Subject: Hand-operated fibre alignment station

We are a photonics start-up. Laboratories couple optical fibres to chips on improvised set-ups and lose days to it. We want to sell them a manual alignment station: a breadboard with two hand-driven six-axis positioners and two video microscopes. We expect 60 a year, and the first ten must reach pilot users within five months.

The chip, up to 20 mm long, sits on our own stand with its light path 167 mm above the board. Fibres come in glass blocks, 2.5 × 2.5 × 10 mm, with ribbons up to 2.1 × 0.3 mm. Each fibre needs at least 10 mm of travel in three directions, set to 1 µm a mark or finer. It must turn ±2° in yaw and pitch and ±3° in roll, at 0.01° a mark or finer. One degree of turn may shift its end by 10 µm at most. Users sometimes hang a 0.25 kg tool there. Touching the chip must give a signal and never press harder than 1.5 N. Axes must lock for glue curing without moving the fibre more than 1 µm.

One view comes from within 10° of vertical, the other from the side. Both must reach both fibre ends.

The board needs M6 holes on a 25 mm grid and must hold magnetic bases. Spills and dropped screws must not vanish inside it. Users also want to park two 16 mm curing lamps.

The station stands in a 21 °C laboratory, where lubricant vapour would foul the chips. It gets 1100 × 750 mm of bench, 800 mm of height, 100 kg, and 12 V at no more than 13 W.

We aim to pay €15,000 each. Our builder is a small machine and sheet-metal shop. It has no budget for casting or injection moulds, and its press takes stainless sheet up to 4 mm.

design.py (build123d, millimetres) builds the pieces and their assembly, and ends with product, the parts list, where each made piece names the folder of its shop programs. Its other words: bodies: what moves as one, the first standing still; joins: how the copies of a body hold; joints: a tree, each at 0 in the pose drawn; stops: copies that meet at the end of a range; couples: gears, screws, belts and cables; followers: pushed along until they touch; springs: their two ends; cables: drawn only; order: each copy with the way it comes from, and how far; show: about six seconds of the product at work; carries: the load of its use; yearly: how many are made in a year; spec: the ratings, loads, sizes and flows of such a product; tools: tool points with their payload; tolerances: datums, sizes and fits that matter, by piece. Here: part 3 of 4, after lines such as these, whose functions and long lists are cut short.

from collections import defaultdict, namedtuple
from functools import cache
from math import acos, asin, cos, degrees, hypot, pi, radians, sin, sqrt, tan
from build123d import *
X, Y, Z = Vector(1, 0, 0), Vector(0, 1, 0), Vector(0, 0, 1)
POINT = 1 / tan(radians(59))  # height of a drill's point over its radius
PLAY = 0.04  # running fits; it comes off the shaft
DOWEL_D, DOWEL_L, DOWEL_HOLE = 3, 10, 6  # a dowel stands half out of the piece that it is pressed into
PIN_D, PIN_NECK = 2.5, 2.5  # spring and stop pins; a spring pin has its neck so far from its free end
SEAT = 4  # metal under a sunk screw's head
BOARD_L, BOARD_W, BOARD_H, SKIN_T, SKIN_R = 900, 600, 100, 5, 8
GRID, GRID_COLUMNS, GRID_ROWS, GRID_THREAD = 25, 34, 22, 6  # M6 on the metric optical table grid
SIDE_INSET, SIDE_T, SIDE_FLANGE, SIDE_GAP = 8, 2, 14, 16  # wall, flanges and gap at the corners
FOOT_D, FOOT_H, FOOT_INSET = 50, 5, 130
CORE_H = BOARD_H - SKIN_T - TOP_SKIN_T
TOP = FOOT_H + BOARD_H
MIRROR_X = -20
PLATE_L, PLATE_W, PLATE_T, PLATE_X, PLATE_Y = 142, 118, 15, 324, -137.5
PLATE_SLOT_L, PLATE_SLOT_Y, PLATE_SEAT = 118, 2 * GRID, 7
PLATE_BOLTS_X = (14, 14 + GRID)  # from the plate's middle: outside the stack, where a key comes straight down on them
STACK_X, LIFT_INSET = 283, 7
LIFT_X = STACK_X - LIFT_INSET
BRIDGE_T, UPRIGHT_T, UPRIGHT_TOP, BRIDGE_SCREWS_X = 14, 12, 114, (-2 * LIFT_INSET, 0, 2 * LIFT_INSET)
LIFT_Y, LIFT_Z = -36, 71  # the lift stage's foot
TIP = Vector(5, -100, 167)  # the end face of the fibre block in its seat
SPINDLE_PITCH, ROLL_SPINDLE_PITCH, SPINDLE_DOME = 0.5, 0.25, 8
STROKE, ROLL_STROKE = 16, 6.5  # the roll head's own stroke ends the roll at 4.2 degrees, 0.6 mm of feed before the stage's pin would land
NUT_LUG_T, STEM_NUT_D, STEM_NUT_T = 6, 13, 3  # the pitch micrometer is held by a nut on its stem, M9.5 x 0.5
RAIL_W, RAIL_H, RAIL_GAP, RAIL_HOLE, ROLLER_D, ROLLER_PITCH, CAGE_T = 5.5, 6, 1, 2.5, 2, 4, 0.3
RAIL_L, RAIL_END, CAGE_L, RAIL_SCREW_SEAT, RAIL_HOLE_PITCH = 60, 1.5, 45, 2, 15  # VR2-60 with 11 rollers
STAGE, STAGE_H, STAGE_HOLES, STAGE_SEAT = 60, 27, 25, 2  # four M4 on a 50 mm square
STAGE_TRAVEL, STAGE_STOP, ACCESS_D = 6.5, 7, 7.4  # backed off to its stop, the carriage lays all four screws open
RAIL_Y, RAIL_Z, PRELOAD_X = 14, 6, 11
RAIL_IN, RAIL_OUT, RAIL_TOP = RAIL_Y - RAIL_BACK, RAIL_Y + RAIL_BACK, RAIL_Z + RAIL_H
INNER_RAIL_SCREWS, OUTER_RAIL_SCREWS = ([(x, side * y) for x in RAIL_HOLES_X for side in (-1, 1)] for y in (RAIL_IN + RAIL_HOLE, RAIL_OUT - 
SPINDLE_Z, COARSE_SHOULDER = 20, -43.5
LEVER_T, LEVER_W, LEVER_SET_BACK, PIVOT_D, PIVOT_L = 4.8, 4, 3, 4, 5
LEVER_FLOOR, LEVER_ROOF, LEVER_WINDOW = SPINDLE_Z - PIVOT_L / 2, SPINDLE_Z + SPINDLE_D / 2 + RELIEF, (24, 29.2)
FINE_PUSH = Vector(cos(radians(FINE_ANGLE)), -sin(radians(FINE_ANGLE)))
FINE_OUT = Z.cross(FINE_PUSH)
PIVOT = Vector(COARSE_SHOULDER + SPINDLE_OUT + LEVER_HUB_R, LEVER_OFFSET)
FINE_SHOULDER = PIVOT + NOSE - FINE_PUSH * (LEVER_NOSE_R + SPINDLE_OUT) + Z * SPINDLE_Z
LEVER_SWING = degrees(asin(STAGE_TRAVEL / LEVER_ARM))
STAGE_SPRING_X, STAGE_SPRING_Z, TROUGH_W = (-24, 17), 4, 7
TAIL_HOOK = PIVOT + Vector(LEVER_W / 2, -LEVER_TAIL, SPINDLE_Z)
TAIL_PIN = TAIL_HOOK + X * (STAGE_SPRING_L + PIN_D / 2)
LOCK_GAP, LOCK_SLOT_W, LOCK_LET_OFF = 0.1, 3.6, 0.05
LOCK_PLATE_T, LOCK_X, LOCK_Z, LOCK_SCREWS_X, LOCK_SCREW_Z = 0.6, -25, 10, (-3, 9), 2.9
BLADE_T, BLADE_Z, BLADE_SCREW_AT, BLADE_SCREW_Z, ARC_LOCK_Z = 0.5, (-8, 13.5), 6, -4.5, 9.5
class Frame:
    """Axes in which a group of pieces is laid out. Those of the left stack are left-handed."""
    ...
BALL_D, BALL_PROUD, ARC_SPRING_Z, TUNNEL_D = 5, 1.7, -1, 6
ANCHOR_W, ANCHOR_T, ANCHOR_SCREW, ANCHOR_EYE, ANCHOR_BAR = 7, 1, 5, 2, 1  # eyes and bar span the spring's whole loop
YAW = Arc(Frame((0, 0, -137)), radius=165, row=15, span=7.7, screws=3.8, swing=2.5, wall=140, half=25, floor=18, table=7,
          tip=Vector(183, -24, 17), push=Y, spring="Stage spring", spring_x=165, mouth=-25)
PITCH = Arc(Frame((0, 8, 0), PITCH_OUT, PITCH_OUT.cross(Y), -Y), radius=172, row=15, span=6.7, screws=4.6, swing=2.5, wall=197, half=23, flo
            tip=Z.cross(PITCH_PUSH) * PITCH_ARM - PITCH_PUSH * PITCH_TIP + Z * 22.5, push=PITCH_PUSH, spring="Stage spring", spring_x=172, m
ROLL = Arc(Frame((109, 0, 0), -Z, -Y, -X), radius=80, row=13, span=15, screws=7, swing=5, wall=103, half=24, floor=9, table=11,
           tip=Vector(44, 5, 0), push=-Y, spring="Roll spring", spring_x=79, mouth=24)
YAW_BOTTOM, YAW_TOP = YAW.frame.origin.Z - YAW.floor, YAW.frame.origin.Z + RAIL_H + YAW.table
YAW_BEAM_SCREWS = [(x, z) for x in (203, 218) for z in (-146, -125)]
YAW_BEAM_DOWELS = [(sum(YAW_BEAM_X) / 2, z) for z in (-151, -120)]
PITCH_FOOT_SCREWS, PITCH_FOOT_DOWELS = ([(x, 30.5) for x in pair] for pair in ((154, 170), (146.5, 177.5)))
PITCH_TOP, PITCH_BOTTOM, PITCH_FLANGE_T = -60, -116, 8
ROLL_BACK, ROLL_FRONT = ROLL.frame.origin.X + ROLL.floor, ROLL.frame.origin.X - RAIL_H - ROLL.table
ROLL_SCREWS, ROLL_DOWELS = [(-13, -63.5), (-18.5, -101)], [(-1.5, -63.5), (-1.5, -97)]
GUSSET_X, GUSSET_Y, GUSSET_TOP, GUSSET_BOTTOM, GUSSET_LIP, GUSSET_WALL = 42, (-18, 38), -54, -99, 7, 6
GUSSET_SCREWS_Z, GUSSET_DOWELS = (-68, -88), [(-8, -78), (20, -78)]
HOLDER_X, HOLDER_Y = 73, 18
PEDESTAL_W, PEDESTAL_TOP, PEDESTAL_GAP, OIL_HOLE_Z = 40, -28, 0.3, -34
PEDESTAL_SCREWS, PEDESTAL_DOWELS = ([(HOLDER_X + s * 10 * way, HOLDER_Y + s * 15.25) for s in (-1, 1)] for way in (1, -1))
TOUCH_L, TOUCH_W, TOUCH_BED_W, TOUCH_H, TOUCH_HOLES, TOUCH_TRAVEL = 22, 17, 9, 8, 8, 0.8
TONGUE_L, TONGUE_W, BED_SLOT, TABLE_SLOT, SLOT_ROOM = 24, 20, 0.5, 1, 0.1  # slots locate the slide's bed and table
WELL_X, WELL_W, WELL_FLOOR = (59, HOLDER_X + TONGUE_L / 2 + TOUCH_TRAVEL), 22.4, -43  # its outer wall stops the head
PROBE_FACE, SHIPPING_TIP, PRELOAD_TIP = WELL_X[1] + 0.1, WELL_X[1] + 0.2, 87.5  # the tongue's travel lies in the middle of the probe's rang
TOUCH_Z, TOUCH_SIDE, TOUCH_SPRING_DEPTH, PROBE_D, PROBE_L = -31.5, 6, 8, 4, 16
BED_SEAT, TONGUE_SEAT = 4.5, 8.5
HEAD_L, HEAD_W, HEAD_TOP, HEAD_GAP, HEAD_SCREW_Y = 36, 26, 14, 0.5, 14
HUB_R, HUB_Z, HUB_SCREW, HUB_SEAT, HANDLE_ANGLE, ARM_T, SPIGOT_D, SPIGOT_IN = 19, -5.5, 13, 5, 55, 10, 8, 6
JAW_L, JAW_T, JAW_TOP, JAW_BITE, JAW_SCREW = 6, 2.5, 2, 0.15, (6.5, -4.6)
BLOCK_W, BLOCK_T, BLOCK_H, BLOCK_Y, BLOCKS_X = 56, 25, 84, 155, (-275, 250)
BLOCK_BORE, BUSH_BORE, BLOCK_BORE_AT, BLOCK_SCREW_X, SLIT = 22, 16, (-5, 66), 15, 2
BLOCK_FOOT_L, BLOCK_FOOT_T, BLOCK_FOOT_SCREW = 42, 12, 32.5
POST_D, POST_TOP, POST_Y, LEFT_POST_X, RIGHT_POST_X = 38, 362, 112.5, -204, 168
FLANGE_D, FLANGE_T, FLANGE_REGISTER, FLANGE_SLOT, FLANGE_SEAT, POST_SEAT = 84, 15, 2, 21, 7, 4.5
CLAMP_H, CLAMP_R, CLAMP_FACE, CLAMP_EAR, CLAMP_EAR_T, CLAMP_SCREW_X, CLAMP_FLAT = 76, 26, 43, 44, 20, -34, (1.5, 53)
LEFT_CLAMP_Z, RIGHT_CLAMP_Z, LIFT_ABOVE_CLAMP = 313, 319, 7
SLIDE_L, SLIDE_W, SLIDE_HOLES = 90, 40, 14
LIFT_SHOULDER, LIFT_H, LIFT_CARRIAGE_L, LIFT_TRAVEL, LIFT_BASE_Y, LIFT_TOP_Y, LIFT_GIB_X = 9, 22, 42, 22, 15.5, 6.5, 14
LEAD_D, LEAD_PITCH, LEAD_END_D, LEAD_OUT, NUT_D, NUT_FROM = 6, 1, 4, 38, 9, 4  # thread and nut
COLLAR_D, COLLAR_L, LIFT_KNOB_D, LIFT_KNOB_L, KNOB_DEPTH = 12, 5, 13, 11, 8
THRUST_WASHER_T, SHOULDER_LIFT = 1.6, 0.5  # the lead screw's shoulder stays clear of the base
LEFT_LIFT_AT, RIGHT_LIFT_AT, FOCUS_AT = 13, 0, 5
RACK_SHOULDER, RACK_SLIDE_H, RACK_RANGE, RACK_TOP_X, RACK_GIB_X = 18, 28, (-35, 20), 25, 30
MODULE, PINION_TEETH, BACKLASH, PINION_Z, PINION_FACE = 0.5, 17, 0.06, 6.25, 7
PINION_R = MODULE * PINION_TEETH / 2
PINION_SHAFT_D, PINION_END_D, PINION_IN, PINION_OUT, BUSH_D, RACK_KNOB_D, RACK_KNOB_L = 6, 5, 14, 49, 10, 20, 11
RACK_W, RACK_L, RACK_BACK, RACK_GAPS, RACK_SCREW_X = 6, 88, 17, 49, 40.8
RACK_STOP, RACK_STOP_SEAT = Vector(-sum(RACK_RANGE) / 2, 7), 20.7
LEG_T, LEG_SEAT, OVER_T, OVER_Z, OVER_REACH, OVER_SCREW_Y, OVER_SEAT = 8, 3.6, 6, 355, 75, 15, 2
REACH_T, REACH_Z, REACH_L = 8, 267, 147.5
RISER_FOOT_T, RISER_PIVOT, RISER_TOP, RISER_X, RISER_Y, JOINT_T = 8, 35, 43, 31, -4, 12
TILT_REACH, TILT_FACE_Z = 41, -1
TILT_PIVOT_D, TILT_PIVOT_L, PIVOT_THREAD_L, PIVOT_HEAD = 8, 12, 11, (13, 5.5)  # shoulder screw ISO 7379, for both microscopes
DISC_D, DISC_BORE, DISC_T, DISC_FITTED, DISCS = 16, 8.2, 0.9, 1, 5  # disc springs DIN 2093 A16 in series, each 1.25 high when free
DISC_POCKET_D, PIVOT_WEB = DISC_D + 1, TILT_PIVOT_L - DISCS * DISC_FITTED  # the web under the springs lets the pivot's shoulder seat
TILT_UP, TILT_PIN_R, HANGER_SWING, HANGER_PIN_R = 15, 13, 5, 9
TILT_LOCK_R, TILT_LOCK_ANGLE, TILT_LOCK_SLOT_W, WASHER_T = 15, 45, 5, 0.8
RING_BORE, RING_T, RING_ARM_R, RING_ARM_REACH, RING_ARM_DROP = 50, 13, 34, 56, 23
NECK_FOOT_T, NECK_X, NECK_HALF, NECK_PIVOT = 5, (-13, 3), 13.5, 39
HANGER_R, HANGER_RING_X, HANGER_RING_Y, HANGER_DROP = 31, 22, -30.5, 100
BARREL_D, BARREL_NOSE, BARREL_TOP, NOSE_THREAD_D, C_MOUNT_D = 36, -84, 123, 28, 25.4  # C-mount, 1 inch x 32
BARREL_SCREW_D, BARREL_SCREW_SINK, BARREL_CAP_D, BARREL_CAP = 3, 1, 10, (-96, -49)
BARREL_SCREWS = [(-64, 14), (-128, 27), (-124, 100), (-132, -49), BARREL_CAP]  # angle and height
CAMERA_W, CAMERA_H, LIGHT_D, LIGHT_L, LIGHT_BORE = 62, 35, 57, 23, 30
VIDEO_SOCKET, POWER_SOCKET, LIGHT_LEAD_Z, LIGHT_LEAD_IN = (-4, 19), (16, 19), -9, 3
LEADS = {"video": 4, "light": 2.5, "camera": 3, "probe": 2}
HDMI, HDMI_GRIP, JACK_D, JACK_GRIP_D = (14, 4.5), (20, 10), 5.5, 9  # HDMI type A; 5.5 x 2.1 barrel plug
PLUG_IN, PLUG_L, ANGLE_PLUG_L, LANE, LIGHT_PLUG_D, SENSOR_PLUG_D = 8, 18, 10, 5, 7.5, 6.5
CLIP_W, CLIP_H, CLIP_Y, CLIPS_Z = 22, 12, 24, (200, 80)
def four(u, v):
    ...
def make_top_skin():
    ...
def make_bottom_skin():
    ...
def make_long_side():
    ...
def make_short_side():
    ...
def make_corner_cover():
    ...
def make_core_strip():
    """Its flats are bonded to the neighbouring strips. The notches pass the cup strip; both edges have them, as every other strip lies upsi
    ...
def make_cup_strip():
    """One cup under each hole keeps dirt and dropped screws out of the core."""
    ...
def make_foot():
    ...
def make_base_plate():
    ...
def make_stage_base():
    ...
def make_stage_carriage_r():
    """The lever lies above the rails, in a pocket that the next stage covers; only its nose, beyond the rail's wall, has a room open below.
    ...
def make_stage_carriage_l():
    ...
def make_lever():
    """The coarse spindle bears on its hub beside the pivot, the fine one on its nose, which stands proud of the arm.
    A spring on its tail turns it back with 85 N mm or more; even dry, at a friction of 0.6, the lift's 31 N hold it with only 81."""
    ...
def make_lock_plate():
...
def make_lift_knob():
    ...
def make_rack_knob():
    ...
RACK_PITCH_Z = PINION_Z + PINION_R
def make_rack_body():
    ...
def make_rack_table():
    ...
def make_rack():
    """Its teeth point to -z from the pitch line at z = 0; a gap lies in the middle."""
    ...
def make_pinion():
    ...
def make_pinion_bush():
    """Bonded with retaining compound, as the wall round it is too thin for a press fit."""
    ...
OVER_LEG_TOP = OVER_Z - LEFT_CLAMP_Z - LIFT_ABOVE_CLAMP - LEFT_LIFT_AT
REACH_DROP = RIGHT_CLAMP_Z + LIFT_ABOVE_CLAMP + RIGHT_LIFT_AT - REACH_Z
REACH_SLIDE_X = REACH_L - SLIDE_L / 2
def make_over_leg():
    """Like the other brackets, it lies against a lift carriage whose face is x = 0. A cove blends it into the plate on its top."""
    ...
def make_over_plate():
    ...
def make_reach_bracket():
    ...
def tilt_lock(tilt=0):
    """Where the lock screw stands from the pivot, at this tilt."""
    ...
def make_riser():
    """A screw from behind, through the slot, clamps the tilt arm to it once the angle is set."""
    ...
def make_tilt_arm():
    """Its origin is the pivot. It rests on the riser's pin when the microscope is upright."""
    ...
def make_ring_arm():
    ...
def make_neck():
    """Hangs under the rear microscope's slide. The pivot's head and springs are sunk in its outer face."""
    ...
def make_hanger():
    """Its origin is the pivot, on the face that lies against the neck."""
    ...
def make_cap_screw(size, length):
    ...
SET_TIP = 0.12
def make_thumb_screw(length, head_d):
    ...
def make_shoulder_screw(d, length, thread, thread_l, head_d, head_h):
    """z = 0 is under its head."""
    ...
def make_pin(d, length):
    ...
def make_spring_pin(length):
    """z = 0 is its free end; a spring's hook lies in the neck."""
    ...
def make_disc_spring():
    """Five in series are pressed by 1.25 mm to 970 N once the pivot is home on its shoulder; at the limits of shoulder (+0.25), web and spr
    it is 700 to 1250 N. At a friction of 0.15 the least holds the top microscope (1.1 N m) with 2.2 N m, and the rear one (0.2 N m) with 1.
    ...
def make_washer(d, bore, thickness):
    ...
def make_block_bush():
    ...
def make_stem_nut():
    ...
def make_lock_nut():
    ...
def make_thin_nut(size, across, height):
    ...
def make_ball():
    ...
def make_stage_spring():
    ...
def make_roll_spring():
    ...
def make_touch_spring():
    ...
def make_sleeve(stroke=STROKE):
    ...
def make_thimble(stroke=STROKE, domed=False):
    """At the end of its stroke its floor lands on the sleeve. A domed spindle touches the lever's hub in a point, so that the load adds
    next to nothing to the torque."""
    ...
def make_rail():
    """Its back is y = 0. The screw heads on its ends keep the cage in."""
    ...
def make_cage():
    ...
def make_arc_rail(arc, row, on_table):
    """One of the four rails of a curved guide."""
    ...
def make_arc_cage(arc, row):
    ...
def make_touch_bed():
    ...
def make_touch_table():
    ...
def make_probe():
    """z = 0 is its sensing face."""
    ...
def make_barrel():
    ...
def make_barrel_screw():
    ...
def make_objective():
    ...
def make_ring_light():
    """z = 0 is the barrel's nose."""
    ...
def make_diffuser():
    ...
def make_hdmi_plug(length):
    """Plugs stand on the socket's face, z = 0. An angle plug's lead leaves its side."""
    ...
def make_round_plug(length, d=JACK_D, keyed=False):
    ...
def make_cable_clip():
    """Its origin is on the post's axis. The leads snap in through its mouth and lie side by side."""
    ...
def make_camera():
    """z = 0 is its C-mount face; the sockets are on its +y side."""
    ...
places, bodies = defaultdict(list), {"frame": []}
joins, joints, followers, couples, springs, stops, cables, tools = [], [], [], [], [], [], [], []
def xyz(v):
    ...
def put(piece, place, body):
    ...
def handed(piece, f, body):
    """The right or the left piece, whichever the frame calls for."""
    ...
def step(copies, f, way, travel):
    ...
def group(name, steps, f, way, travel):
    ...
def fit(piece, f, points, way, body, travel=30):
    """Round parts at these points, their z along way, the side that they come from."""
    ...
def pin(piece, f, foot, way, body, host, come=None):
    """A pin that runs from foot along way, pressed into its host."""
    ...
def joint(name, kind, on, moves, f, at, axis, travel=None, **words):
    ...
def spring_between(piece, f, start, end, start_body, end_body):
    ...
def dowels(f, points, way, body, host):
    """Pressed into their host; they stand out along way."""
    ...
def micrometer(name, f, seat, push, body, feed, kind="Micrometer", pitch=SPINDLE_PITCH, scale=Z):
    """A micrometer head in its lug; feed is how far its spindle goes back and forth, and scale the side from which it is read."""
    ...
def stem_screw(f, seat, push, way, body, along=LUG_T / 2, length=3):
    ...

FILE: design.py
def linear_stage(name, f, base_body, carriage_body, base_moves=False):
    """Built, preloaded and tried on the bench, and then screwed on whole."""
    half, travel, (first, last) = STAGE / 2, (-STAGE_TRAVEL, STAGE_TRAVEL), STAGE_SPRING_X
    base, carriage = put("Stage base", f.place(), base_body), handed("Stage carriage", f, carriage_body)
    inner = [put("Rail", f.place((0, s * RAIL_IN, RAIL_Z), x=X * s * f.hand), base_body) for s in (-1, 1)]
    outer = [put("Rail", f.place((0, s * RAIL_OUT, RAIL_Z), x=X * -s * f.hand), carriage_body) for s in (-1, 1)]
    cages = [put("Roller cage", f.place((0, s * RAIL_Y, RAIL_Z)), base_body) for s in (-1, 1)]
    lever = put("Lever", f.place(PIVOT + Z * SPINDLE_Z, Z * f.hand), name + " lever")
    _, base_pin = pin("Spring pin short", f, (first, 0, STAGE_SPRING_Z - PIN_NECK), Z, base_body, base)
    stop, carriage_pin = pin("Spring pin long", f, (last, 0, STAGE_SPRING_Z - PIN_NECK), Z, carriage_body, carriage, -Z)
    _, tail_pin = pin("Spring pin short", f, TAIL_PIN + Z * PIN_NECK, -Z, carriage_body, carriage, Z)
    coil = spring_between("Stage spring", f, (first + PIN_D / 2, 0, STAGE_SPRING_Z), (last - PIN_D / 2, 0, STAGE_SPRING_Z), base_body, carriage_body)
    tail_coil = spring_between("Stage spring", f, TAIL_PIN - X * (PIN_D / 2), TAIL_HOOK, carriage_body, name + " lever")
    plate = put("Lock plate", f.place((0, -half - LOCK_PLATE_T * (f.hand < 0), 0), -Y * f.hand), base_body)

    on, moves, way = (carriage_body, base_body, -1) if base_moves else (base_body, carriage_body, 1)
    joint(name, "slide", on, moves, f, (0, 0, RAIL_Z + RAIL_H / 2), X * way, (-STAGE_STOP, STAGE_STOP))
    joint(name + " lever", "hinge", carriage_body, name + " lever", f, PIVOT + Z * SPINDLE_Z, Z * f.hand, (-LEVER_SWING - 0.3, LEVER_SWING + 0.3))
    coarse_seat = Vector(COARSE_SHOULDER, 0, SPINDLE_Z)
    coarse, coarse_step = micrometer(name + " coarse", f, coarse_seat, X, base_body, travel, "Domed micrometer")
    fine, fine_step = micrometer(name + " fine", f, FINE_SHOULDER, FINE_PUSH, carriage_body, travel)
    followers.append({"joint": name + " lever", "between": [lever, fine], "toward": 1})
    followers.append({"joint": name, "between": [coarse, lever] if base_moves else [lever, coarse], "toward": -1})
    stops.extend([{"joint": name, "at": -STAGE_STOP, "between": [carriage, base]}, {"joint": name, "at": STAGE_STOP, "between": [stop, base]}])

    on_carriage = [
        fit("Screw M3x6", f, [(x, y, RAIL_TOP + RAIL_SCREW_SEAT) for x, y in OUTER_RAIL_SCREWS], Z, carriage_body),
        # Preload screws, sealed with thread lock once the play is out
        fit("Set screw M3x6", f, [(x, -RAIL_OUT - 6, RAIL_Z + RAIL_H / 2) for x in (-PRELOAD_X, PRELOAD_X)], -Y, carriage_body, 10),
        {**step(lever, f, Z, 15), "turn": {"at": xyz(f.at(PIVOT)), "axis": xyz(f.z * f.hand), "angle": -round(LEVER_SWING)}},
        fit("Lever pivot", f, [PIVOT + Z * (LEVER_FLOOR + PIVOT_L)], Z, carriage_body), tail_pin, step(tail_coil, f, Z, 15),
        fine_step, stem_screw(f, FINE_SHOULDER, FINE_PUSH, FINE_OUT, carriage_body),
    ]
    lock = fit("Stage lock screw", f, [(LOCK_X, -half - LOCK_PLATE_T - LOCK_LET_OFF, LOCK_Z)], -Y, carriage_body, 10)
    riders = [carriage, stop, *outer, coarse, *[copy for put_on in (*on_carriage, lock) for copy in put_on["put"]]]
    return [
        *group(name + " stage", [
            {"put": [base]}, base_pin, step(inner, f, Z, 30),
            fit("Screw M3x6", f, [(x, y, RAIL_Z - RAIL_SCREW_SEAT) for x, y in INNER_RAIL_SCREWS], -Z, base_body),
            *[step([cage, rail], f, Y * s, 25) for s, cage, rail in zip((-1, 1), cages, outer)],
            *group(name + " carriage", [{"put": [carriage]}, carriage_pin], f, Z, 40), *on_carriage,
            coarse_step, stem_screw(f, coarse_seat, X, Y * f.hand, base_body, (-half - STAGE_STOP - COARSE_SHOULDER) / 2),
            step(coil, f, -Z, 15), step(plate, f, -Y, 10),
            fit("Screw M3x6", f, [(x, -half - LOCK_PLATE_T, LOCK_SCREW_Z) for x in LOCK_SCREWS_X], -Y, base_body, 10), lock,
        ], f, Z, 60),
        {**fit("Screw M4x8", f, [(x, y, STAGE_SEAT) for x, y in four(STAGE_HOLES, STAGE_HOLES)], Z, base_body, 40),
         "aside": {copy: xyz(f.x * -STAGE_STOP) for copy in riders}},
    ]

def angular_stage(name, tip, arc, kind, on):
    """kind is Yaw, Pitch or Roll. Gives its base and table, the steps that build it on the bench, and those that fit its micrometer."""
    f, side = tip.sub(arc.frame.origin, arc.frame.x, arc.frame.y, arc.frame.z), lock_side(arc)
    base, table = handed(kind + " base", tip, on), handed(kind + " table", tip, name)
    fixed, cages, moving = ([put(f"{kind} {row} {part}", f.place(), body) for row in ("inner", "outer")]
                            for part, body in (("base rail", on), ("cage", on), ("table rail", name)))
    anchor, hook, way = spring_ends(arc)
    coil = spring_between(arc.spring, f, anchor, hook, on, name)
    stop, table_pin = pin("Spring pin long", f, hook + way * (PIN_D / 2) - Z * PIN_NECK, Z, name, table)
    carrier = name if arc is PITCH else on

    joint(name, "hinge", on, name, f, (0, 0, RAIL_H / 2), Z * f.hand, (-arc.swing, arc.swing))
    stops.append({"joint": name, "at": way.Y * arc.swing, "between": [stop, base]})
    centre = arc.tip + arc.push * (BALL_D / 2)
    ball = put("Thrust ball", f.place(centre), on if arc is PITCH else name)
    feed = [turn * ROLL_STROKE / 2 if arc is ROLL else (centre.rotate(Axis.Z, turn * arc.swing) - centre).dot(arc.push) for turn in (-1, 1)]
    head = {"Pitch": {"kind": "Clamp-nut micrometer"}, "Roll": {"kind": "Fine-pitch micrometer", "pitch": ROLL_SPINDLE_PITCH, "scale": -X}}.get(kind, {})
    thimble, micrometer_step = micrometer(name + " micrometer", f, shoulder(arc), arc.push, carrier, sorted(feed), **head)
    if arc is ROLL:
        stops.append({"joint": name + " micrometer", "at": max(feed) / ROLL_SPINDLE_PITCH * 360, "between": micrometer_step["put"]})
    followers.append({"joint": name, "between": [thimble, ball] if arc is PITCH else [ball, thimble], "toward": -round(way.Y)})

    if arc is PITCH:
        clamp = fit("Stem nut", f, [shoulder(arc) + arc.push * NUT_LUG_T], arc.push, carrier, 15)
    else:
        clamp = stem_screw(f, shoulder(arc), arc.push, stem_screw_way(arc), carrier, length=12 if arc is ROLL else 3)

    def radial(piece, radius, angle, height, body):
        return fit(piece, f, [polar(radius, angle, height)], polar(side, angle), body, 10)

    outside = blade_radius(arc) + side * (BLADE_T + (0.03 if side < 0 else 0))
    return base, table, (ball, step(ball, f, -arc.push, 8)), [
        {"put": [base]}, step(fixed, f, Z, 30), fit("Screw M3x6", f, rail_screws(arc, False, -RAIL_SCREW_SEAT), -Z, on),
        *[{"put": [cage, rail], "path": [xyz(f.x * (3 * row)), xyz(f.z * 30)]} for row, cage, rail in zip((-1, 1), cages, moving)],
        step(table, f, Z, 40), fit("Screw M3x6", f, rail_screws(arc, True, RAIL_H + RAIL_SCREW_SEAT), Z, name),
        *[radial("Set screw M3x3", rail_back(arc, side, True) + side * 3.01, s * arc.screws, RAIL_H / 2, name) for s in (-1, 1)],
        # The slack spring goes into its tunnel, the pin down through its far loop, and the near hook is drawn out onto the anchor
        step(coil, f, -way, 45), table_pin, step(put("Spring anchor", f.place(anchor, -way), on), f, -way, 8),
        fit("Screw M2x6", f, [anchor - X * ANCHOR_SCREW - way * ANCHOR_T], -way, on, 10),
        step(put(kind + " lock blade", f.place(), on), f, X * side, 10),
        *[radial("Screw M3x6", outside, angle, BLADE_SCREW_Z, on) for angle in blade_screws(arc)],
        radial("Lock screw short", outside + side * LOCK_LET_OFF, 0, ARC_LOCK_Z, name),
    ], [micrometer_step, clamp]


def angles(side, f):
    """Yaw, pitch and roll. Dowels at every joint from here to the pedestal keep their axes on the fibre tip."""
    lift, yaw, pitch, roll = (f"{side} {axis}" for axis in ("lift", "yaw", "pitch", "roll"))
    yaw_base, yaw_table, (yaw_ball, yaw_ball_step), yaw_steps, yaw_head = angular_stage(yaw, f, YAW, "Yaw", lift)
    _, pitch_table, (pitch_ball, pitch_ball_step), pitch_steps, pitch_head = angular_stage(pitch, f, PITCH, "Pitch", yaw)
    _, roll_table, (roll_ball, roll_ball_step), roll_steps, roll_head = angular_stage(roll, f, ROLL, "Roll", pitch)
    joins.extend([ball, table, "press"] for ball, table in ((yaw_ball, yaw_table), (pitch_ball, yaw_table), (roll_ball, roll_table)))
    back = LIFT_Y - TIP.Y

    def table_first(steps, table, fittings):
        """Balls and dowels are pressed into a table before it goes on its rollers."""
        k = next(k for k, one in enumerate(steps) if one["put"] == [table])
        return [*steps[:k], {"group": table, "steps": [{"put": [table]}, *fittings]}, {**steps[k], "put": ["@" + table]}, *steps[k + 1:]]

    yaw_steps.insert(1, dowels(f, [(x, back, z) for x, z in YAW_BEAM_DOWELS], Y, lift, yaw_base))
    yaw_steps = table_first(yaw_steps, yaw_table, [yaw_ball_step, pitch_ball_step, dowels(f, [(*p, YAW_TOP) for p in PITCH_FOOT_DOWELS], Z, yaw, yaw_table)])
    pitch_steps = table_first(pitch_steps, pitch_table, [dowels(f, [(ROLL_BACK, *p) for p in ROLL_DOWELS], -X, pitch, pitch_table)])
    roll_steps = table_first(roll_steps, roll_table, [roll_ball_step, dowels(f, [(ROLL_FRONT, *p) for p in GUSSET_DOWELS], -X, roll, roll_table)])
    return [
        *group(yaw + " stage", yaw_steps + yaw_head, f, -Y, 20),
        fit("Screw M4x10", f, [(x, back + SEAT, z) for x, z in YAW_BEAM_SCREWS], Y, lift),
        *group(pitch + " stage", [
            *pitch_steps, *group(roll + " stage", roll_steps + roll_head, f, -X, 20),
            fit("Screw M4x16", f, [(ROLL_BACK + PITCH_FLANGE_T, y, z) for y, z in ROLL_SCREWS], X, pitch, 20), *pitch_head,
        ], f, Z, 60),
        fit("Screw M4x10", f, [(x, y, YAW_TOP + SEAT) for x, y in PITCH_FOOT_SCREWS], Z, yaw),
    ]


def holder(side, f):
    roll, name = side + " roll", side + " touch"
    gusset, pedestal = handed("Gusset", f, roll), handed("Pedestal", f, roll)
    head, arm = handed("Head", f, name), handed("Arm", f, name)
    jaw = put("Fibre jaw", f.place((JAW_SCREW[0], 0, 0), x=X * f.hand), name)
    middle, tongue = Vector(HOLDER_X, HOLDER_Y, WELL_FLOOR), HOLDER_X + TONGUE_L / 2
    slide = [put("Touch slide bed", f.place(middle), roll), put("Touch slide table", f.place(middle), name)]
    ends = [middle + X * (s * TOUCH_HOLES) for s in (-1, 1)]
    near, far = HOLDER_Y - TOUCH_SIDE, HOLDER_Y + TOUCH_SIDE
    coil = spring_between("Touch spring", f, (PRELOAD_TIP, near, TOUCH_Z), (tongue - TOUCH_SPRING_DEPTH, near, TOUCH_Z), roll, name)
    stop = fit("Set screw M3x20", f, [(tongue - TONGUE_L - 20, HOLDER_Y, TOUCH_Z)], -X, roll, 10)
    _, spigot = pin("Pin 8x24", f, HUB + Y * (ARM_T / 2 - SPIGOT_IN), Y, name, arm)
    _, handle = pin("Grooved pin 2.5x16", f, HUB + HANDLE * (HUB_R - 7), HANDLE, name, arm)
    # The head gives way at 0.9 N when the glass block's face meets the chip's, which both bear with ease
    joint(name, "slide", roll, name, f, middle + Z * 2.5, X, (0, TOUCH_TRAVEL))
    stops.extend([{"joint": name, "at": 0, "between": [head, stop["put"][0]]}, {"joint": name, "at": TOUCH_TRAVEL, "between": [head, pedestal]}])
    tools.append({"on": arm, "at": xyz(f.at((0, 0, 0))), "payload_kg": 0.25})
    return [
        *group(side + " gusset", [{"put": [gusset]}, dowels(f, [(*p, GUSSET_TOP) for p in PEDESTAL_DOWELS], Z, roll, gusset)], f, -X, 30),
        fit("Screw M4x12", f, [(ROLL_FRONT - GUSSET_WALL, 0, z) for z in GUSSET_SCREWS_Z], -X, roll, 60),
        *group(side + " pedestal", [{"put": [pedestal]}, step(slide, f, Z, 25), fit("Screw M3x8", f, [p - Z * BED_SEAT for p in ends], -Z, roll)], f, Z, 30),
        fit("Screw M3x10", f, [(*p, GUSSET_TOP + SEAT) for p in PEDESTAL_SCREWS], Z, roll, 40),
        step(head, f, Z, 30),
        fit("Screw M3x12", f, [p + Z * (TOUCH_H + TONGUE_SEAT) for p in ends], Z, name, 60),
        stop, fit("Thin nut M3", f, [(HOLDER_X - HEAD_L / 2, HOLDER_Y, TOUCH_Z)], -X, roll, 18), step(coil, f, X, 25),
        fit("Set screw M3x6", f, [(SHIPPING_TIP + 6, HOLDER_Y, TOUCH_Z)], X, roll, 10),
        fit("Preload screw", f, [(PRELOAD_TIP, near, TOUCH_Z)], X, roll, 10),
        fit("Touch probe", f, [(PROBE_FACE, far, TOUCH_Z)], X, roll, 10),
        fit("Thin nut M4", f, [(ROLL_FRONT - PEDESTAL_GAP, far, TOUCH_Z)], X, roll, 12),
        fit("Oil hole screw", f, [(HOLDER_X, HOLDER_Y - PEDESTAL_W / 2, OIL_HOLE_Z)], -Y, roll, 15),
        *group(side + " arm", [
            {"put": [arm]}, spigot, handle, step(jaw, f, -Y, 10),
            fit("Jaw screw", f, [(JAW_SCREW[0], -ARM_T / 2 - JAW_T, JAW_SCREW[1])], -Y, name, 15),
        ], f, -Y, 30),
        fit("Screw M3x10", f, [HUB + Vector(-HUB_SCREW, ARM_T / 2 - HUB_SEAT)], -Y, name),
        fit("Set screw M3x20", f, [(HOLDER_X, HEAD_SCREW_Y, HUB_Z + SPIGOT_D / 2 + 20)], Z, name),
    ]


BOARD = Frame((0, 0, TOP))


def on_grid(x):
    """The nearest column of the board's holes."""
    return (round(x / GRID - 0.5) + 0.5) * GRID


def stack(side, sign):
    f = BOARD.sub((MIRROR_X, 0, 0), X * sign)
    tip = f.sub(TIP)
    cross, feed, lift = (f"{side} {axis}" for axis in ("cross", "feed", "lift"))
    bolts = [(on_grid(MIRROR_X + sign * (PLATE_X + x)), PLATE_Y + s * PLATE_SLOT_Y, PLATE_SEAT) for x in PLATE_BOLTS_X for s in (-1, 1)]
    upright = f.sub((LIFT_X, LIFT_Y - STAGE_H, 0))
    return [
        step(put("Base plate", f.place((PLATE_X, PLATE_Y, 0)), "frame"), f, Z, 30),
        fit("Screw M6x12", BOARD, bolts, Z, "frame"),
        *linear_stage(cross, f.sub((STACK_X, PLATE_Y, PLATE_T), Y, X, Z), "frame", cross),
        *linear_stage(feed, f.sub((STACK_X, PLATE_Y, PLATE_T + STAGE_H), -X, -Y, Z), cross, feed),
        *group(side + " arm carrier", [
            {"put": [handed("Drop plate", f.sub((LIFT_X, LIFT_Y, LIFT_Z)), lift)]},
            *linear_stage(lift, f.sub((LIFT_X, LIFT_Y, LIFT_Z), -Z, X, -Y), lift, feed, base_moves=True),
            *group(side + " bridge", [
                {"put": [put("Bridge", f.place((STACK_X, PLATE_Y, BRIDGE_Z), x=X * sign), feed)]},
                step(put("Bridge upright", upright.place((0, 0, LIFT_Z), x=X * sign), feed), f, Y, 20),
                fit("Screw M4x12", upright, [(x, SEAT - UPRIGHT_T, BRIDGE_SCREWS_Z) for x in BRIDGE_SCREWS_X], Y, feed),
            ], f, -Y, 30),
            fit("Screw M4x10", upright, [(x, -SEAT, LIFT_Z + z) for x, z in four(STAGE_HOLES, STAGE_HOLES)], -Y, feed),
        ], f, Z, 120),
        fit("Screw M4x10", f, [(STACK_X + x, PLATE_Y + y, BRIDGE_Z + SEAT) for x, y in four(STAGE_HOLES, STAGE_HOLES)], Z, feed),
        *angles(side, tip),
        *holder(side, tip),
    ]


GIB_SCREW_TIP = GIB_DIMPLE + (1.5 - 3 * SET_TIP) * POINT


def gib_screws(f, spread, height, lock, body):
    """The outer two set the gib and are locked by nuts; the middle one locks the slide."""
    return [fit("Set screw M3x10", f, [(s * spread, GIB_SCREW_TIP + 10, height) for s in (-1, 1)], Y, body, 12),
            fit("Thin nut M3", f, [(s * spread, SLIDE_W / 2, height) for s in (-1, 1)], Y, body, 6),
            fit(lock, f, [(0, GIB_SCREW_TIP + 8.05, height)], Y, body, 12)]


def knob_on(piece, f, at, way, across, middle, body):
    copy = put(piece, f.place(at, way, across), body)
    return [step(copy, f, way, 60), fit("Set screw M3x3", f, [Vector(at) + way * middle + across * ((LEAD_D - PLAY) / 2 + 3)], across, body, 12)]


def screw_slide(name, f, on, at):
    """A dovetail slide with a lead screw; its carriage stands at x = at."""
    turning, c, axis = name + " knob", f.sub((at, 0, 0)), Vector(0, 0, LIFT_SHOULDER)
    base, carriage, nut = put("Lift base", f.place(), on), put("Lift carriage", c.place(), name), put("Lead nut", c.place(), name)
    screw = put("Lead screw", f.place(axis, X), turning)
    travel = (-LIFT_TRAVEL - at, LIFT_TRAVEL - at)
    joins.append([nut, carriage, "glue"])
    joint(name, "slide", on, name, f, axis, X, travel)
    joint(turning, "hinge", on, turning, f, axis, -X, [mm / LEAD_PITCH * 360 for mm in travel])
    couples.append({"follows": name, "drive": turning, "ratio": LEAD_PITCH / 360, "between": [nut, screw]})
    stops.extend({"joint": name, "at": end, "between": [nut, base]} for end in travel)
    return [
        step(base, f, Z, 20),
        fit("Screw M3x10", f, [(x, y, SEAT) for x, y in four(SLIDE_HOLES, LIFT_BASE_Y)], Z, on),
        step(carriage, f, X, 100), step(put("Lift gib", c.place(axis), name), f, X, 100),
        *gib_screws(c, LIFT_GIB_X, LIFT_SHOULDER + GIB_SCREW_DEPTH, "Thumb screw", name),
        step(nut, f, Z, 25), step(screw, f, X, 110),
        fit("Lock nut", f, [axis - X * (SLIDE_L / 2 + 0.05)], -X, turning, 10),
        fit("Thrust washer", f, [axis + X * (SLIDE_L / 2)], X, on, 60),
        *knob_on("Collar", f, axis + X * (SLIDE_L / 2 + THRUST_WASHER_T), X, Z, COLLAR_L / 2, turning),
        *knob_on("Lift knob", f, axis + X * (LEAD_TO - KNOB_DEPTH), X, Z, KNOB_DEPTH / 2, turning),
    ]


def rack_slide(name, f, on):
    turning, axis = name + " knob", Vector(0, 0, PINION_Z)
    body, table = put("Rack body", f.place(), on), put("Rack table", f.place(), name)
    rack, pinion = put("Rack", f.place((0, 0, RACK_PITCH_Z)), name), put("Pinion", f.place(axis, -Y, Z), turning)
    bush = put("Pinion bush", f.place(axis - Y * (PINION_FACE / 2 + 0.1), -Y), on)
    stop = fit("Screw M3x10", f, [RACK_STOP + Z * RACK_STOP_SEAT], Z, name)
    feed = radians(PINION_R)
    joins.append([bush, body, "glue"])
    joint(name, "slide", on, name, f, (0, 0, RACK_SHOULDER), X, RACK_RANGE)
    joint(turning, "hinge", on, turning, f, axis, Y, [mm / feed for mm in RACK_RANGE])
    couples.append({"follows": name, "drive": turning, "ratio": feed, "between": [rack, pinion]})
    stops.extend({"joint": name, "at": end, "between": [stop["put"][0], body]} for end in RACK_RANGE)
    return [
        step(body, f, Z, 30),
        fit("Screw M4x10", f, [(s * SLIDE_HOLES, 0, SEAT) for s in (-1, 1)], Z, on),
        *group(name + " table", [{"put": [table]}, step(rack, f, -Z, 15),
                                 fit("Screw M3x10", f, [(s * RACK_SCREW_X, 0, RACK_BACK + SEAT) for s in (-1, 1)], Z, name)], f, -X, 100),
        step(put("Rack gib", f.place((0, 0, RACK_SHOULDER), -Z, -X), on), f, -X, 100), stop,
        *gib_screws(f, RACK_GIB_X, RACK_SHOULDER - GIB_SCREW_DEPTH, "Lock screw short", on),
        step(pinion, f, -Y, 45), step(bush, f, -Y, 55),
        *knob_on("Rack knob", f, axis - Y * (PINION_OUT - KNOB_DEPTH), -Y, X, KNOB_DEPTH / 2, turning),
    ]


def post(side, x, facing, clamp_z, lift_at):
    """A post with its clamp and lift; also gives the frame on the lift carriage's face."""
    f = BOARD.sub((x, POST_Y, 0))
    c = f.sub((0, 0, clamp_z), facing, Z.cross(facing))
    column, clamp = put("Post", f.place((0, 0, POST_FOOT)), "frame"), put("Post clamp", c.place(), "frame")
    clips = [put("Cable clip", f.place((0, 0, z)), "frame") for z in CLIPS_Z]
    joins.extend([[clamp, column, "clamp"], *([clip, column, "glue"] for clip in clips)])
    bolts = [(on_grid(x + a), POST_Y + b, FLANGE_SEAT) for a, b in four(GRID / 2, GRID)]
    return c.sub((CLAMP_FACE + LIFT_H, 0, LIFT_ABOVE_CLAMP + lift_at)), [
        *group(side + " post", [{"put": [put("Flange", f.place(), "frame")]}, step(column, f, Z, 20),
                                fit("Screw M8x20", f, [(0, 0, POST_FOOT - POST_SEAT)], -Z, "frame")], f, Z, 60),
        fit("Screw M6x12", BOARD, bolts, Z, "frame"),
        step(clamp, f, Z, 110), step(clips, f, Y, 10),
        fit("Screw M8x20", c, [(CLAMP_SCREW_X, -CLAMP_EAR_T / 2, 0)], -Y, "frame"),
        *screw_slide(side + " post lift", c.sub((CLAMP_FACE, 0, LIFT_ABOVE_CLAMP), Z, -Y, X), "frame", lift_at),
    ]


def leg_screws(f, body, heights=(-SLIDE_HOLES, SLIDE_HOLES)):
    return fit("Screw M4x10", f, [(LEG_SEAT, s * LIFT_TOP_Y, z) for s in (-1, 1) for z in heights], X, body, 15)


def plug(piece, f, at, body, host):
    copy = put(piece, f.place(at), body)
    joins.append([copy, host, "press"])
    return step(copy, f, Z, 12)


def microscope(f, body, screws, ring_r):
    barrel, objective = put("Zoom barrel", f.place(), body), put("Objective", f.place(), body)
    camera, back = put("Camera", f.place((0, 0, BARREL_TOP)), body), f.sub((0, CAMERA_W / 2, BARREL_TOP), -X, Z, Y)
    heads = [put("Barrel screw", f.place(polar(BARREL_D / 2 - BARREL_SCREW_SINK, angle, z), polar(1, angle)), body) for angle, z in BARREL_SCREWS]
    light = [put(piece, f.place((0, 0, BARREL_NOSE)), body) for piece in ("Ring light", "Diffuser")]
    return [
        step([barrel, objective, *heads], f, Z, 100),
        *[fit("Set screw M4x6", f, [way * (RING_BORE / 2 - PLAY / 2 + 6) - Z * (RING_T / 2)], way, body, ring_r - 20) for way in screws],
        step(light, f, -Z, 15), step(camera, f, Z, 15),
        *[plug(piece, back, (-x, z, 0), body, camera) for piece, (x, z) in (("HDMI angle plug", VIDEO_SOCKET), ("DC angle plug", POWER_SOCKET))],
    ]


def sprung_pivot(piece, f, seat, way, body):
    """A shoulder screw that is run home on its seat with thread lock, over a stack of disc springs. Also gives the spring that lies on the web."""
    web = Vector(seat) + way * PIVOT_WEB
    discs = [put("Disc spring", f.place(web + way * (k + k % 2) * DISC_FITTED, way * (-1) ** k), body) for k in range(DISCS)]
    return discs[0], [*[step(one, f, way, 30) for one in discs], fit(piece, f, [Vector(seat) + way * TILT_PIVOT_L], way, body)]


def top_microscope():
    lift, depth, across, tilt, focus = "right post lift", "top depth", "top across", "top tilt", "top focus"
    b, steps = post("right", RIGHT_POST_X, -Y, RIGHT_CLAMP_Z, RIGHT_LIFT_AT)
    lower = b.sub((REACH_SLIDE_X, 0, REACH_T - REACH_DROP), -X, -Y)
    upper = lower.sub((-RACK_TOP_X, 0, RACK_SLIDE_H), -Y, X)
    r = upper.sub((-RACK_TOP_X, 0, RACK_SLIDE_H))
    a = r.sub((0, RISER_Y - JOINT_T / 2, RISER_PIVOT))
    ring = a.sub((-TILT_REACH - LIFT_H, 0, FOCUS_AT + TILT_FACE_Z), -X, -Y)
    scope = ring.sub((RING_ARM_REACH, 0, RING_T - RING_ARM_DROP), -X, -Y)
    riser, arm = put("Riser", r.place(), across), put("Tilt arm", a.place(), tilt)
    stop, stop_step = pin("Grooved pin 2.5x16", r, (-TILT_PIN_R, RISER_Y + JOINT_T, RISER_PIVOT), -Y, across, riser)
    brake, pivot_steps = sprung_pivot("Tilt pivot", a, (0, JOINT_T / 2, 0), -Y, across)
    behind = tilt_lock() + Y * (1.5 * JOINT_T)
    steps += [
        step(put("Reach bracket", b.place(), lift), b, X, 20), leg_screws(b, lift),
        *rack_slide(depth, lower, lift), *rack_slide(across, upper, depth),
        step(riser, r, Z, 20), fit("Screw M4x10", r, [(0, s * SLIDE_HOLES, SEAT) for s in (-1, 1)], Z, across, 15),
        stop_step, step(arm, a, -Y, 30), *pivot_steps,
        fit("Washer M4", a, [behind], Y, tilt, 10), fit("Screw M4x20", a, [behind + Y * (WASHER_T + LOCK_LET_OFF)], Y, tilt, 25),
    ]
    joint(tilt, "hinge", across, tilt, a, (0, 0, 0), Y, (0, TILT_UP), holds_by=[brake, arm])
    stops.extend({"joint": tilt, "at": end, "between": [arm, stop]} for end in (0, TILT_UP))
    return scope, steps + [
        *screw_slide(focus, a.sub((-TILT_REACH, 0, TILT_FACE_Z), Z, Y, -X), tilt, FOCUS_AT),
        step(put("Ring arm", ring.place(), focus), ring, X, 20), leg_screws(ring, focus, (SLIDE_HOLES,)),
        *microscope(scope, focus, (-X, Y), RING_ARM_R),
    ]


def rear_microscope():
    lift, across, depth, tilt = "left post lift", "rear across", "rear depth", "rear tilt"
    b, steps = post("left", LEFT_POST_X, X, LEFT_CLAMP_Z, LEFT_LIFT_AT)
    over = b.sub((0, 0, OVER_LEG_TOP))
    upper = over.sub((OVER_REACH, 0, 0), -X, Y, -Z)
    lower = upper.sub((-RACK_TOP_X, 0, RACK_SLIDE_H), -Y, X)
    n = Frame(lower.at((0, 0, RACK_SLIDE_H)))
    h = n.sub((NECK_X[1], 0, -NECK_PIVOT))
    scope = h.sub((HANGER_RING_X - NECK_X[1], HANGER_RING_Y + RING_T, -HANGER_DROP), -X, Z, Y)
    neck, hanger = put("Neck", n.place(), depth), put("Hanger", h.place(), tilt)
    stop, stop_step = pin("Grooved pin 2.5x10", h, (7, 0, -HANGER_PIN_R), -X, tilt, hanger)
    brake, pivot_steps = sprung_pivot("Hanger pivot", h, (0, 0, 0), -X, tilt)
    steps += [
        step(put("Over leg", b.place(), lift), b, X, 20), leg_screws(b, lift),
        step(put("Over plate", over.place(), lift), b, Z, 20),
        fit("Screw M4x10", over, [(LEG_T / 2, s * OVER_SCREW_Y, OVER_SEAT) for s in (-1, 1)], Z, lift),
        *rack_slide(across, upper, lift), *rack_slide(depth, lower, across),
        step(neck, n, -Z, 20), fit("Screw M4x10", n, [(x, y, -NECK_FOOT_T) for x, y in four(SLIDE_HOLES, RACK_TOP_X)], -Z, depth, 60),
        *group("hanger", [{"put": [hanger]}, stop_step], h, X, 30), *pivot_steps,
    ]
    joint(tilt, "hinge", depth, tilt, h, (0, 0, 0), X, (-HANGER_SWING, HANGER_SWING), holds_by=[brake, neck])
    stops.extend({"joint": tilt, "at": end, "between": [stop, neck]} for end in (-HANGER_SWING, HANGER_SWING))
    return scope, steps + microscope(scope, tilt, (-X, -Y), HANGER_R)


def upright_block(x):
    f, (bore_x, bore_z) = BOARD.sub((x, BLOCK_Y, 0)), BLOCK_BORE_AT
    clamp, bush = put("Upright block", f.place(), "frame"), put("Block bush", f.place((bore_x, 0, bore_z), Y), "frame")
    joins.append([clamp, bush, "clamp"])
    return [
        step(clamp, f, Z, 30),
        fit("Screw M6x12", f, [(s * GRID / 2, BLOCK_FOOT_SCREW, PLATE_SEAT) for s in (-1, 1)], Z, "frame"),
        step(bush, f, Y, 30), fit("Screw M4x25", f, [(BLOCK_SCREW_X, BLOCK_T / 2, BLOCK_H)], Z, "frame"),
    ]


def breadboard():
    f = Frame((0, 0, FOOT_H + SKIN_T))
    bottom, top = put("Bottom skin", f.place((0, 0, -SKIN_T)), "frame"), put("Top skin", f.place((0, 0, CORE_H)), "frame")
    rows = [(k - (GRID_ROWS - 1) / 2) * GRID for k in range(GRID_ROWS)]
    core = [put("Core strip", f.place((0, y, k % 2 * CORE_H), Z * (-1) ** k), "frame") for k, y in enumerate(rows)]
    cups = [put("Cup strip", f.place((0, y, CORE_H), -Z), "frame") for y in rows]
    x, y = BOARD_L / 2 - SIDE_INSET, BOARD_W / 2 - SIDE_INSET
    turns = [(X, "Long side", y, x), (Y, "Short side", x, y), (-X, "Long side", y, x), (-Y, "Short side", x, y)]
    sides = [put(piece, f.place(along.cross(Z) * out, x=along), "frame") for along, piece, out, _ in turns]
    corners = [put("Corner cover", f.place(along.cross(Z) * out - along * end, x=along), "frame") for along, _, out, end in turns]
    feet = [put("Foot", f.place((a, b, -SKIN_T)), "frame") for a, b in four(BOARD_L / 2 - FOOT_INSET, BOARD_W / 2 - FOOT_INSET)]
    joins.extend([piece, bottom, "glue"] for piece in core + sides + feet)
    joins.extend([piece, top, "glue"] for piece in core + cups + sides)
    joins.extend([a, b, "glue"] for a, b in zip(core, core[1:]))
    joins.extend([corner, sides[k - turn], "glue"] for k, corner in enumerate(corners) for turn in (0, 1))
    return [
        {"put": [bottom]}, step(feet, f, -Z, 10), step(core[::2], f, Z, 100), step(core[1::2], f, Z, 100), step(sides, f, Z, 100),
        step(corners, f, Z, 100), *group("top", [{"put": [top]}, step(cups, f, -Z, 10)], f, Z, 30),
    ]


order = breadboard()
order += stack("right", 1) + stack("left", -1)
(top_scope, top_steps), (rear_scope, rear_steps) = top_microscope(), rear_microscope()
order += top_steps + rear_steps + [one for x in BLOCKS_X for one in upright_block(x)]


def cable(d, start, way_out, between, end, way_in):
    """Runs smoothly through points (body, place), and level where it lies on the board."""
    points, ways = [start, *between, end], []
    for (_, a), (_, b), (_, c) in zip(points, points[1:], points[2:]):
        way = (c - b).normalized() + (b - a).normalized()
        ways.append((Vector(way.X, way.Y) if abs(b.Z - TOP) < d else way).normalized())
    ways = [way_out, *ways, way_in]
    cables.append({"d": d, "finish": "black rubber", "through": [[body, xyz(p), xyz(way)] for (body, p), way in zip(points, ways)]})


def points_on(body, f, *points):
    return [(body, f.at(p)) for p in points]


PLUGS = {"video": "HDMI plug", "light": "Light plug", "camera": "DC plug", "probe": "Sensor plug"}


def to_bench(name, start, way_out, between, edge, out, along, row):
    """The lead crosses the board's edge at this point and ends in its own plug, which lies so far out on the bench."""
    d, edge = LEADS[name], BOARD.at((*edge, 0))
    tail = edge + out * row + along * 45 + Z * ((HDMI_GRIP[1] if name == "video" else JACK_GRIP_D) / 2 - TOP)
    hanging = [edge + out * a + Z * b for a, b in ((-22, d / 2 + 0.3), (-3, d / 2 + 0.6), (14, -16), (row, -60), (row, 30 - TOP))]
    cable(d, start, way_out, between + [("frame", p) for p in (*hanging, tail - along * 15)], ("frame", tail), along)
    order.append(step(put(PLUGS[name], Frame().place(tail + along * PLUG_L, -along, out), "frame"), BOARD, Z, 10))


def down_the_post(x):
    """Through both clips, and from there toward the board."""
    top, bottom = CLIPS_Z
    return [(x, CLIP_Y, top + 40), (x, CLIP_Y, top + 15), (x, CLIP_Y, bottom - 10), (x, CLIP_Y, bottom - 20), (x, CLIP_Y + 30, 20)]


def microscope_cables():
    """They hang free behind the barrels and brackets, with slack for the slides' travel, go down the backs of the posts and over the rear edge"""
    off_camera = CAMERA_W / 2 + ANGLE_PLUG_L / 2
    ports = {"video": (VIDEO_SOCKET[0], off_camera, BARREL_TOP + VIDEO_SOCKET[1] - HDMI_GRIP[1] / 2),
             "light": (0, LIGHT_D / 2 - LIGHT_LEAD_IN, BARREL_NOSE + LIGHT_LEAD_Z),
             "camera": (POWER_SOCKET[0], off_camera, BARREL_TOP + POWER_SOCKET[1] - JACK_GRIP_D / 2)}
    right, left = (BOARD.sub((x, POST_Y, 0)) for x in (RIGHT_POST_X, LEFT_POST_X))
    for lane, (name, port) in zip((-LANE, 0, LANE), ports.items()):
        (x, y, z), lamp, lying = port, name == "light", LEADS[name] / 2 + 0.3
        outward, row = (-1 if name == "camera" else 1), (29 if lamp else 14)
        near = [(x, 45, z + 16), (x + 2, 52, -40)] if lamp else [(x, y, z - 20), (x / 2, 52 + lane, 40)]
        between = [*points_on("top focus", top_scope, *near, (30, 62 + lane, -6)),
                   *points_on("frame", right, (-70, -75 + lane, 352), (-52 - lane, 10, 345), (-25, 62 + lane, 335), (-lane, 52 + lane, 290),
                              *down_the_post(-lane), (17 - lane, 115, lying))]
        to_bench(name, ("top focus", top_scope.at(port)), top_scope.y if lamp else -top_scope.z, between,
                 (RIGHT_POST_X + 26 - lane, BOARD_W / 2), Y, X * outward, row)
        near = [(4, 41, z + 14), (20, 45, -40), (26, 46, -6), (19, 60, 42)] if lamp else [(x, y, z - 15), (13, 60 + lane, 84 + lane)]
        between = [*points_on("rear tilt", rear_scope, *near, (18 if lamp else 13, 110, 72 + lane), (27 if lamp else 22, 170, 95 + lane)),
                   *points_on("frame", left, (100, 75 + lane, 352), (40, 62 + lane, 340), (lane, 52 + lane, 290),
                              *down_the_post(lane), (lane - 20, 115, lying))]
        to_bench(name, ("rear tilt", rear_scope.at(port)), rear_scope.y if lamp else -rear_scope.z, between,
                 (LEFT_POST_X - 31 + lane, BOARD_W / 2), Y, -X * outward, row)


def probe_lead(side, sign, over_board, *leaving):
    """Drops from the holder behind the roll stage and lies on the board."""
    f = BOARD.sub((MIRROR_X, 0, 0), X * sign)
    tip, x, y = f.sub(TIP), PROBE_FACE + PROBE_L, HOLDER_Y + TOUCH_SIDE
    between = points_on(side + " roll", tip, (x + 9, y + 8, TOUCH_Z - 3), (x + 11, y + 24, TOUCH_Z - 30))
    between += points_on("frame", f, *[(a, b, LEADS["probe"] / 2 + 0.3) for a, b in over_board])
    to_bench("probe", (side + " roll", tip.at((x, y, TOUCH_Z))), tip.x, between, *leaving)


microscope_cables()
probe_lead("left", -1, [(120, 30), (106, 70), (96, 62), (88, 80), (97, 104), (88, 125), (76, 137), (64, 108), (53, 116), (51, 142), (61, 172), (110, 215), (185, 245)],
           (LEFT_POST_X - 18, BOARD_W / 2), Y, X, 25)
probe_lead("right", 1, [(150, 0), (215, 45), (300, 76), (365, 84), (400, 87), (428, 110)], (BOARD_L / 2, 121), X, Y, 14)


def copies(name, piece):
    return [place * piece for place in places[name]]


if __name__ == "__main__":
    assembly = Compound(children=[
        *copies("Bottom skin", make_bottom_skin()),  # Bottom skin
        *copies("Top skin", make_top_skin()),  # Top skin
        *copies("Core strip", make_core_strip()),  # Core strip
        *copies("Cup strip", make_cup_strip()),  # Cup strip
        *copies("Long side", make_long_side()),  # Long side
        *copies("Short side", make_short_side()),  # Short side
        *copies("Corner cover", make_corner_cover()),  # Corner cover
        *copies("Foot", make_foot()),  # Foot
        *copies("Upright block", make_upright_block()),  # Upright block
        *copies("Block bush", make_block_bush()),  # Block bush
        *copies("HDMI plug", make_hdmi_plug(PLUG_L)),  # HDMI plug

        *copies("HDMI angle plug", make_hdmi_plug(ANGLE_PLUG_L)),  # HDMI angle plug
        *copies("DC plug", make_round_plug(PLUG_L)),  # DC plug
        *copies("DC angle plug", make_round_plug(ANGLE_PLUG_L)),  # DC angle plug
        *copies("Light plug", make_round_plug(PLUG_L, LIGHT_PLUG_D, keyed=True)),  # Light plug
        *copies("Sensor plug", make_round_plug(PLUG_L, SENSOR_PLUG_D, keyed=True)),  # Sensor plug
        *copies("Cable clip", make_cable_clip()),  # Cable clip
        *copies("Base plate", make_base_plate()),  # Base plate
        *copies("Stage base", make_stage_base()),  # Stage base
        *copies("Stage carriage L", make_stage_carriage_l()),  # Stage carriage L
        *copies("Rail", make_rail()),  # Rail
        *copies("Roller cage", make_cage()),  # Roller cage
        *copies("Lever", make_lever()),  # Lever
        *copies("Stage spring", make_stage_spring()),  # Stage spring
        *copies("Lock plate", make_lock_plate()),  # Lock plate
        *copies("Micrometer sleeve", make_sleeve()),  # Micrometer sleeve
        *copies("Micrometer thimble", make_thimble()),  # Micrometer thimble
        *copies("Domed micrometer sleeve", make_sleeve()),  # Domed micrometer sleeve
        *copies("Domed micrometer thimble", make_thimble(domed=True)),  # Domed micrometer thimble
        *copies("Clamp-nut micrometer sleeve", make_sleeve()),  # Clamp-nut micrometer sleeve
        *copies("Clamp-nut micrometer thimble", make_thimble()),  # Clamp-nut micrometer thimble
        *copies("Stem nut", make_stem_nut()),  # Stem nut
        *copies("Stage lock screw", make_thumb_screw(8, 8)),  # Stage lock screw
        *copies("Lever pivot", make_shoulder_screw(PIVOT_D, PIVOT_L, 3, 4.5, 7, 2)),  # Lever pivot
        *copies("Lock screw short", make_thumb_screw(8, 8)),  # Lock screw short
        *copies("Stage carriage R", make_stage_carriage_r()),  # Stage carriage R
        *copies("Drop plate R", make_drop_plate_r()),  # Drop plate R
        *copies("Bridge", make_bridge()),  # Bridge
        *copies("Bridge upright", make_bridge_upright()),  # Bridge upright
        *copies("Yaw base R", make_yaw_base_r()),  # Yaw base R
        *copies("Yaw table R", make_yaw_table_r()),  # Yaw table R
        *copies("Yaw inner base rail", make_arc_rail(YAW, -1, False)),  # Yaw inner base rail
        *copies("Yaw inner cage", make_arc_cage(YAW, -1)),  # Yaw inner cage
        *copies("Yaw inner table rail", make_arc_rail(YAW, -1, True)),  # Yaw inner table rail
        *copies("Yaw outer base rail", make_arc_rail(YAW, 1, False)),  # Yaw outer base rail
        *copies("Yaw outer cage", make_arc_cage(YAW, 1)),  # Yaw outer cage
        *copies("Yaw outer table rail", make_arc_rail(YAW, 1, True)),  # Yaw outer table rail
        *copies("Yaw lock blade", make_yaw_lock_blade()),  # Yaw lock blade
        *copies("Spring anchor", make_spring_anchor()),  # Spring anchor
        *copies("Roll spring", make_roll_spring()),  # Roll spring
        *copies("Thrust ball", make_ball()),  # Thrust ball
        *copies("Pitch base R", make_pitch_base_r()),  # Pitch base R
        *copies("Pitch table R", make_pitch_table_r()),  # Pitch table R
        *copies("Pitch inner base rail", make_arc_rail(PITCH, -1, False)),  # Pitch inner base rail
        *copies("Pitch inner cage", make_arc_cage(PITCH, -1)),  # Pitch inner cage
        *copies("Pitch inner table rail", make_arc_rail(PITCH, -1, True)),  # Pitch inner table rail
        *copies("Pitch outer base rail", make_arc_rail(PITCH, 1, False)),  # Pitch outer base rail
        *copies("Pitch outer cage", make_arc_cage(PITCH, 1)),  # Pitch outer cage
        *copies("Pitch outer table rail", make_arc_rail(PITCH, 1, True)),  # Pitch outer table rail
        *copies("Pitch lock blade", make_pitch_lock_blade()),  # Pitch lock blade
        *copies("Roll base R", make_roll_base_r()),  # Roll base R
        *copies("Roll table R", make_roll_table_r()),  # Roll table R
        *copies("Roll inner base rail", make_arc_rail(ROLL, -1, False)),  # Roll inner base rail
        *copies("Roll inner cage", make_arc_cage(ROLL, -1)),  # Roll inner cage
        *copies("Roll inner table rail", make_arc_rail(ROLL, -1, True)),  # Roll inner table rail
        *copies("Roll outer base rail", make_arc_rail(ROLL, 1, False)),  # Roll outer base rail
        *copies("Roll outer cage", make_arc_cage(ROLL, 1)),  # Roll outer cage
        *copies("Roll outer table rail", make_arc_rail(ROLL, 1, True)),  # Roll outer table rail
        *copies("Roll lock blade", make_roll_lock_blade()),  # Roll lock blade
        *copies("Fine-pitch micrometer sleeve", make_sleeve(ROLL_STROKE)),  # Fine-pitch micrometer sleeve
        *copies("Fine-pitch micrometer thimble", make_thimble(ROLL_STROKE)),  # Fine-pitch micrometer thimble
        *copies("Gusset R", make_gusset_r()),  # Gusset R
        *copies("Pedestal R", make_pedestal_r()),  # Pedestal R
        *copies("Head R", make_head_r()),  # Head R
        *copies("Arm R", make_arm_r()),  # Arm R
        *copies("Fibre jaw", make_fibre_jaw()),  # Fibre jaw
        *copies("Jaw screw", make_thumb_screw(10, 6)),  # Jaw screw
        *copies("Touch slide bed", make_touch_bed()),  # Touch slide bed
        *copies("Touch slide table", make_touch_table()),  # Touch slide table
        *copies("Touch spring", make_touch_spring()),  # Touch spring
        *copies("Preload screw", make_preload_screw()),  # Preload screw
        *copies("Oil hole screw", make_cap_screw(3, 6)),  # Oil hole screw
        *copies("Touch probe", make_probe()),  # Touch probe
        *copies("Drop plate L", make_drop_plate_l()),  # Drop plate L
        *copies("Yaw base L", make_yaw_base_l()),  # Yaw base L
        *copies("Yaw table L", make_yaw_table_l()),  # Yaw table L
        *copies("Pitch base L", make_pitch_base_l()),  # Pitch base L
        *copies("Pitch table L", make_pitch_table_l()),  # Pitch table L
        *copies("Roll base L", make_roll_base_l()),  # Roll base L
        *copies("Roll table L", make_roll_table_l()),  # Roll table L
        *copies("Gusset L", make_gusset_l()),  # Gusset L
        *copies("Pedestal L", make_pedestal_l()),  # Pedestal L
        *copies("Head L", make_head_l()),  # Head L
        *copies("Arm L", make_arm_l()),  # Arm L
        *copies("Post", make_post()),  # Post
        *copies("Post clamp", make_post_clamp()),  # Post clamp
        *copies("Flange", make_flange()),  # Flange
        *copies("Lift base", make_lift_base()),  # Lift base
        *copies("Lift carriage", make_lift_carriage()),  # Lift carriage
        *copies("Lead nut", make_lead_nut()),  # Lead nut
        *copies("Lead screw", make_lead_screw()),  # Lead screw
        *copies("Lift gib", make_lift_gib()),  # Lift gib
        *copies("Thumb screw", make_thumb_screw(8, 13)),  # Thumb screw
        *copies("Lock nut", make_lock_nut()),  # Lock nut
        *copies("Thrust washer", make_washer(12, 6.4, THRUST_WASHER_T)),  # Thrust washer
        *copies("Washer M4", make_washer(9, 4.3, WASHER_T)),  # Washer M4
        *copies("Collar", make_collar()),  # Collar
        *copies("Lift knob", make_lift_knob()),  # Lift knob
        *copies("Riser", make_riser()),  # Riser
        *copies("Tilt arm", make_tilt_arm()),  # Tilt arm
        *copies("Tilt pivot", make_shoulder_screw(TILT_PIVOT_D, TILT_PIVOT_L, 6, PIVOT_THREAD_L, *PIVOT_HEAD)),  # Tilt pivot
        *copies("Reach bracket", make_reach_bracket()),  # Reach bracket
        *copies("Rack body", make_rack_body()),  # Rack body
        *copies("Rack table", make_rack_table()),  # Rack table
        *copies("Rack", make_rack()),  # Rack
        *copies("Pinion", make_pinion()),  # Pinion
        *copies("Pinion bush", make_pinion_bush()),  # Pinion bush
        *copies("Rack gib", make_rack_gib()),  # Rack gib
        *copies("Rack knob", make_rack_knob()),  # Rack knob
        *copies("Ring arm", make_ring_arm()),  # Ring arm
        *copies("Zoom barrel", make_barrel()),  # Zoom barrel
        *copies("Barrel screw", make_barrel_screw()),  # Barrel screw
        *copies("Objective", make_objective()),  # Objective
        *copies("Ring light", make_ring_light()),  # Ring light
        *copies("Diffuser", make_diffuser()),  # Diffuser
        *copies("Camera", make_camera()),  # Camera
        *copies("Neck", make_neck()),  # Neck
        *copies("Hanger", make_hanger()),  # Hanger
        *copies("Hanger pivot", make_shoulder_screw(TILT_PIVOT_D, TILT_PIVOT_L, 6, PIVOT_THREAD_L, *PIVOT_HEAD)),  # Hanger pivot
        *copies("Over leg", make_over_leg()),  # Over leg
        *copies("Over plate", make_over_plate()),  # Over plate
        *copies("Disc spring", make_disc_spring()),  # Disc spring
        *copies("Thin nut M3", make_thin_nut(3, 5.5, 1.5)),  # Thin nut M3
        *copies("Thin nut M4", make_thin_nut(4, 7, 2)),  # Thin nut M4
        *copies("Spring pin short", make_spring_pin(10)),  # Spring pin short
        *copies("Spring pin long", make_spring_pin(16)),  # Spring pin long
        *copies("Grooved pin 2.5x10", make_pin(2.5, 10)),  # Grooved pin 2.5x10
        *copies("Grooved pin 2.5x16", make_pin(2.5, 16)),  # Grooved pin 2.5x16
        *copies("Pin 8x24", make_pin(8, 24)),  # Pin 8x24
        *copies("Dowel 3x10", make_pin(DOWEL_D, DOWEL_L)),  # Dowel 3x10
        *copies("Screw M2x6", make_cap_screw(2, 6)),  # Screw M2x6
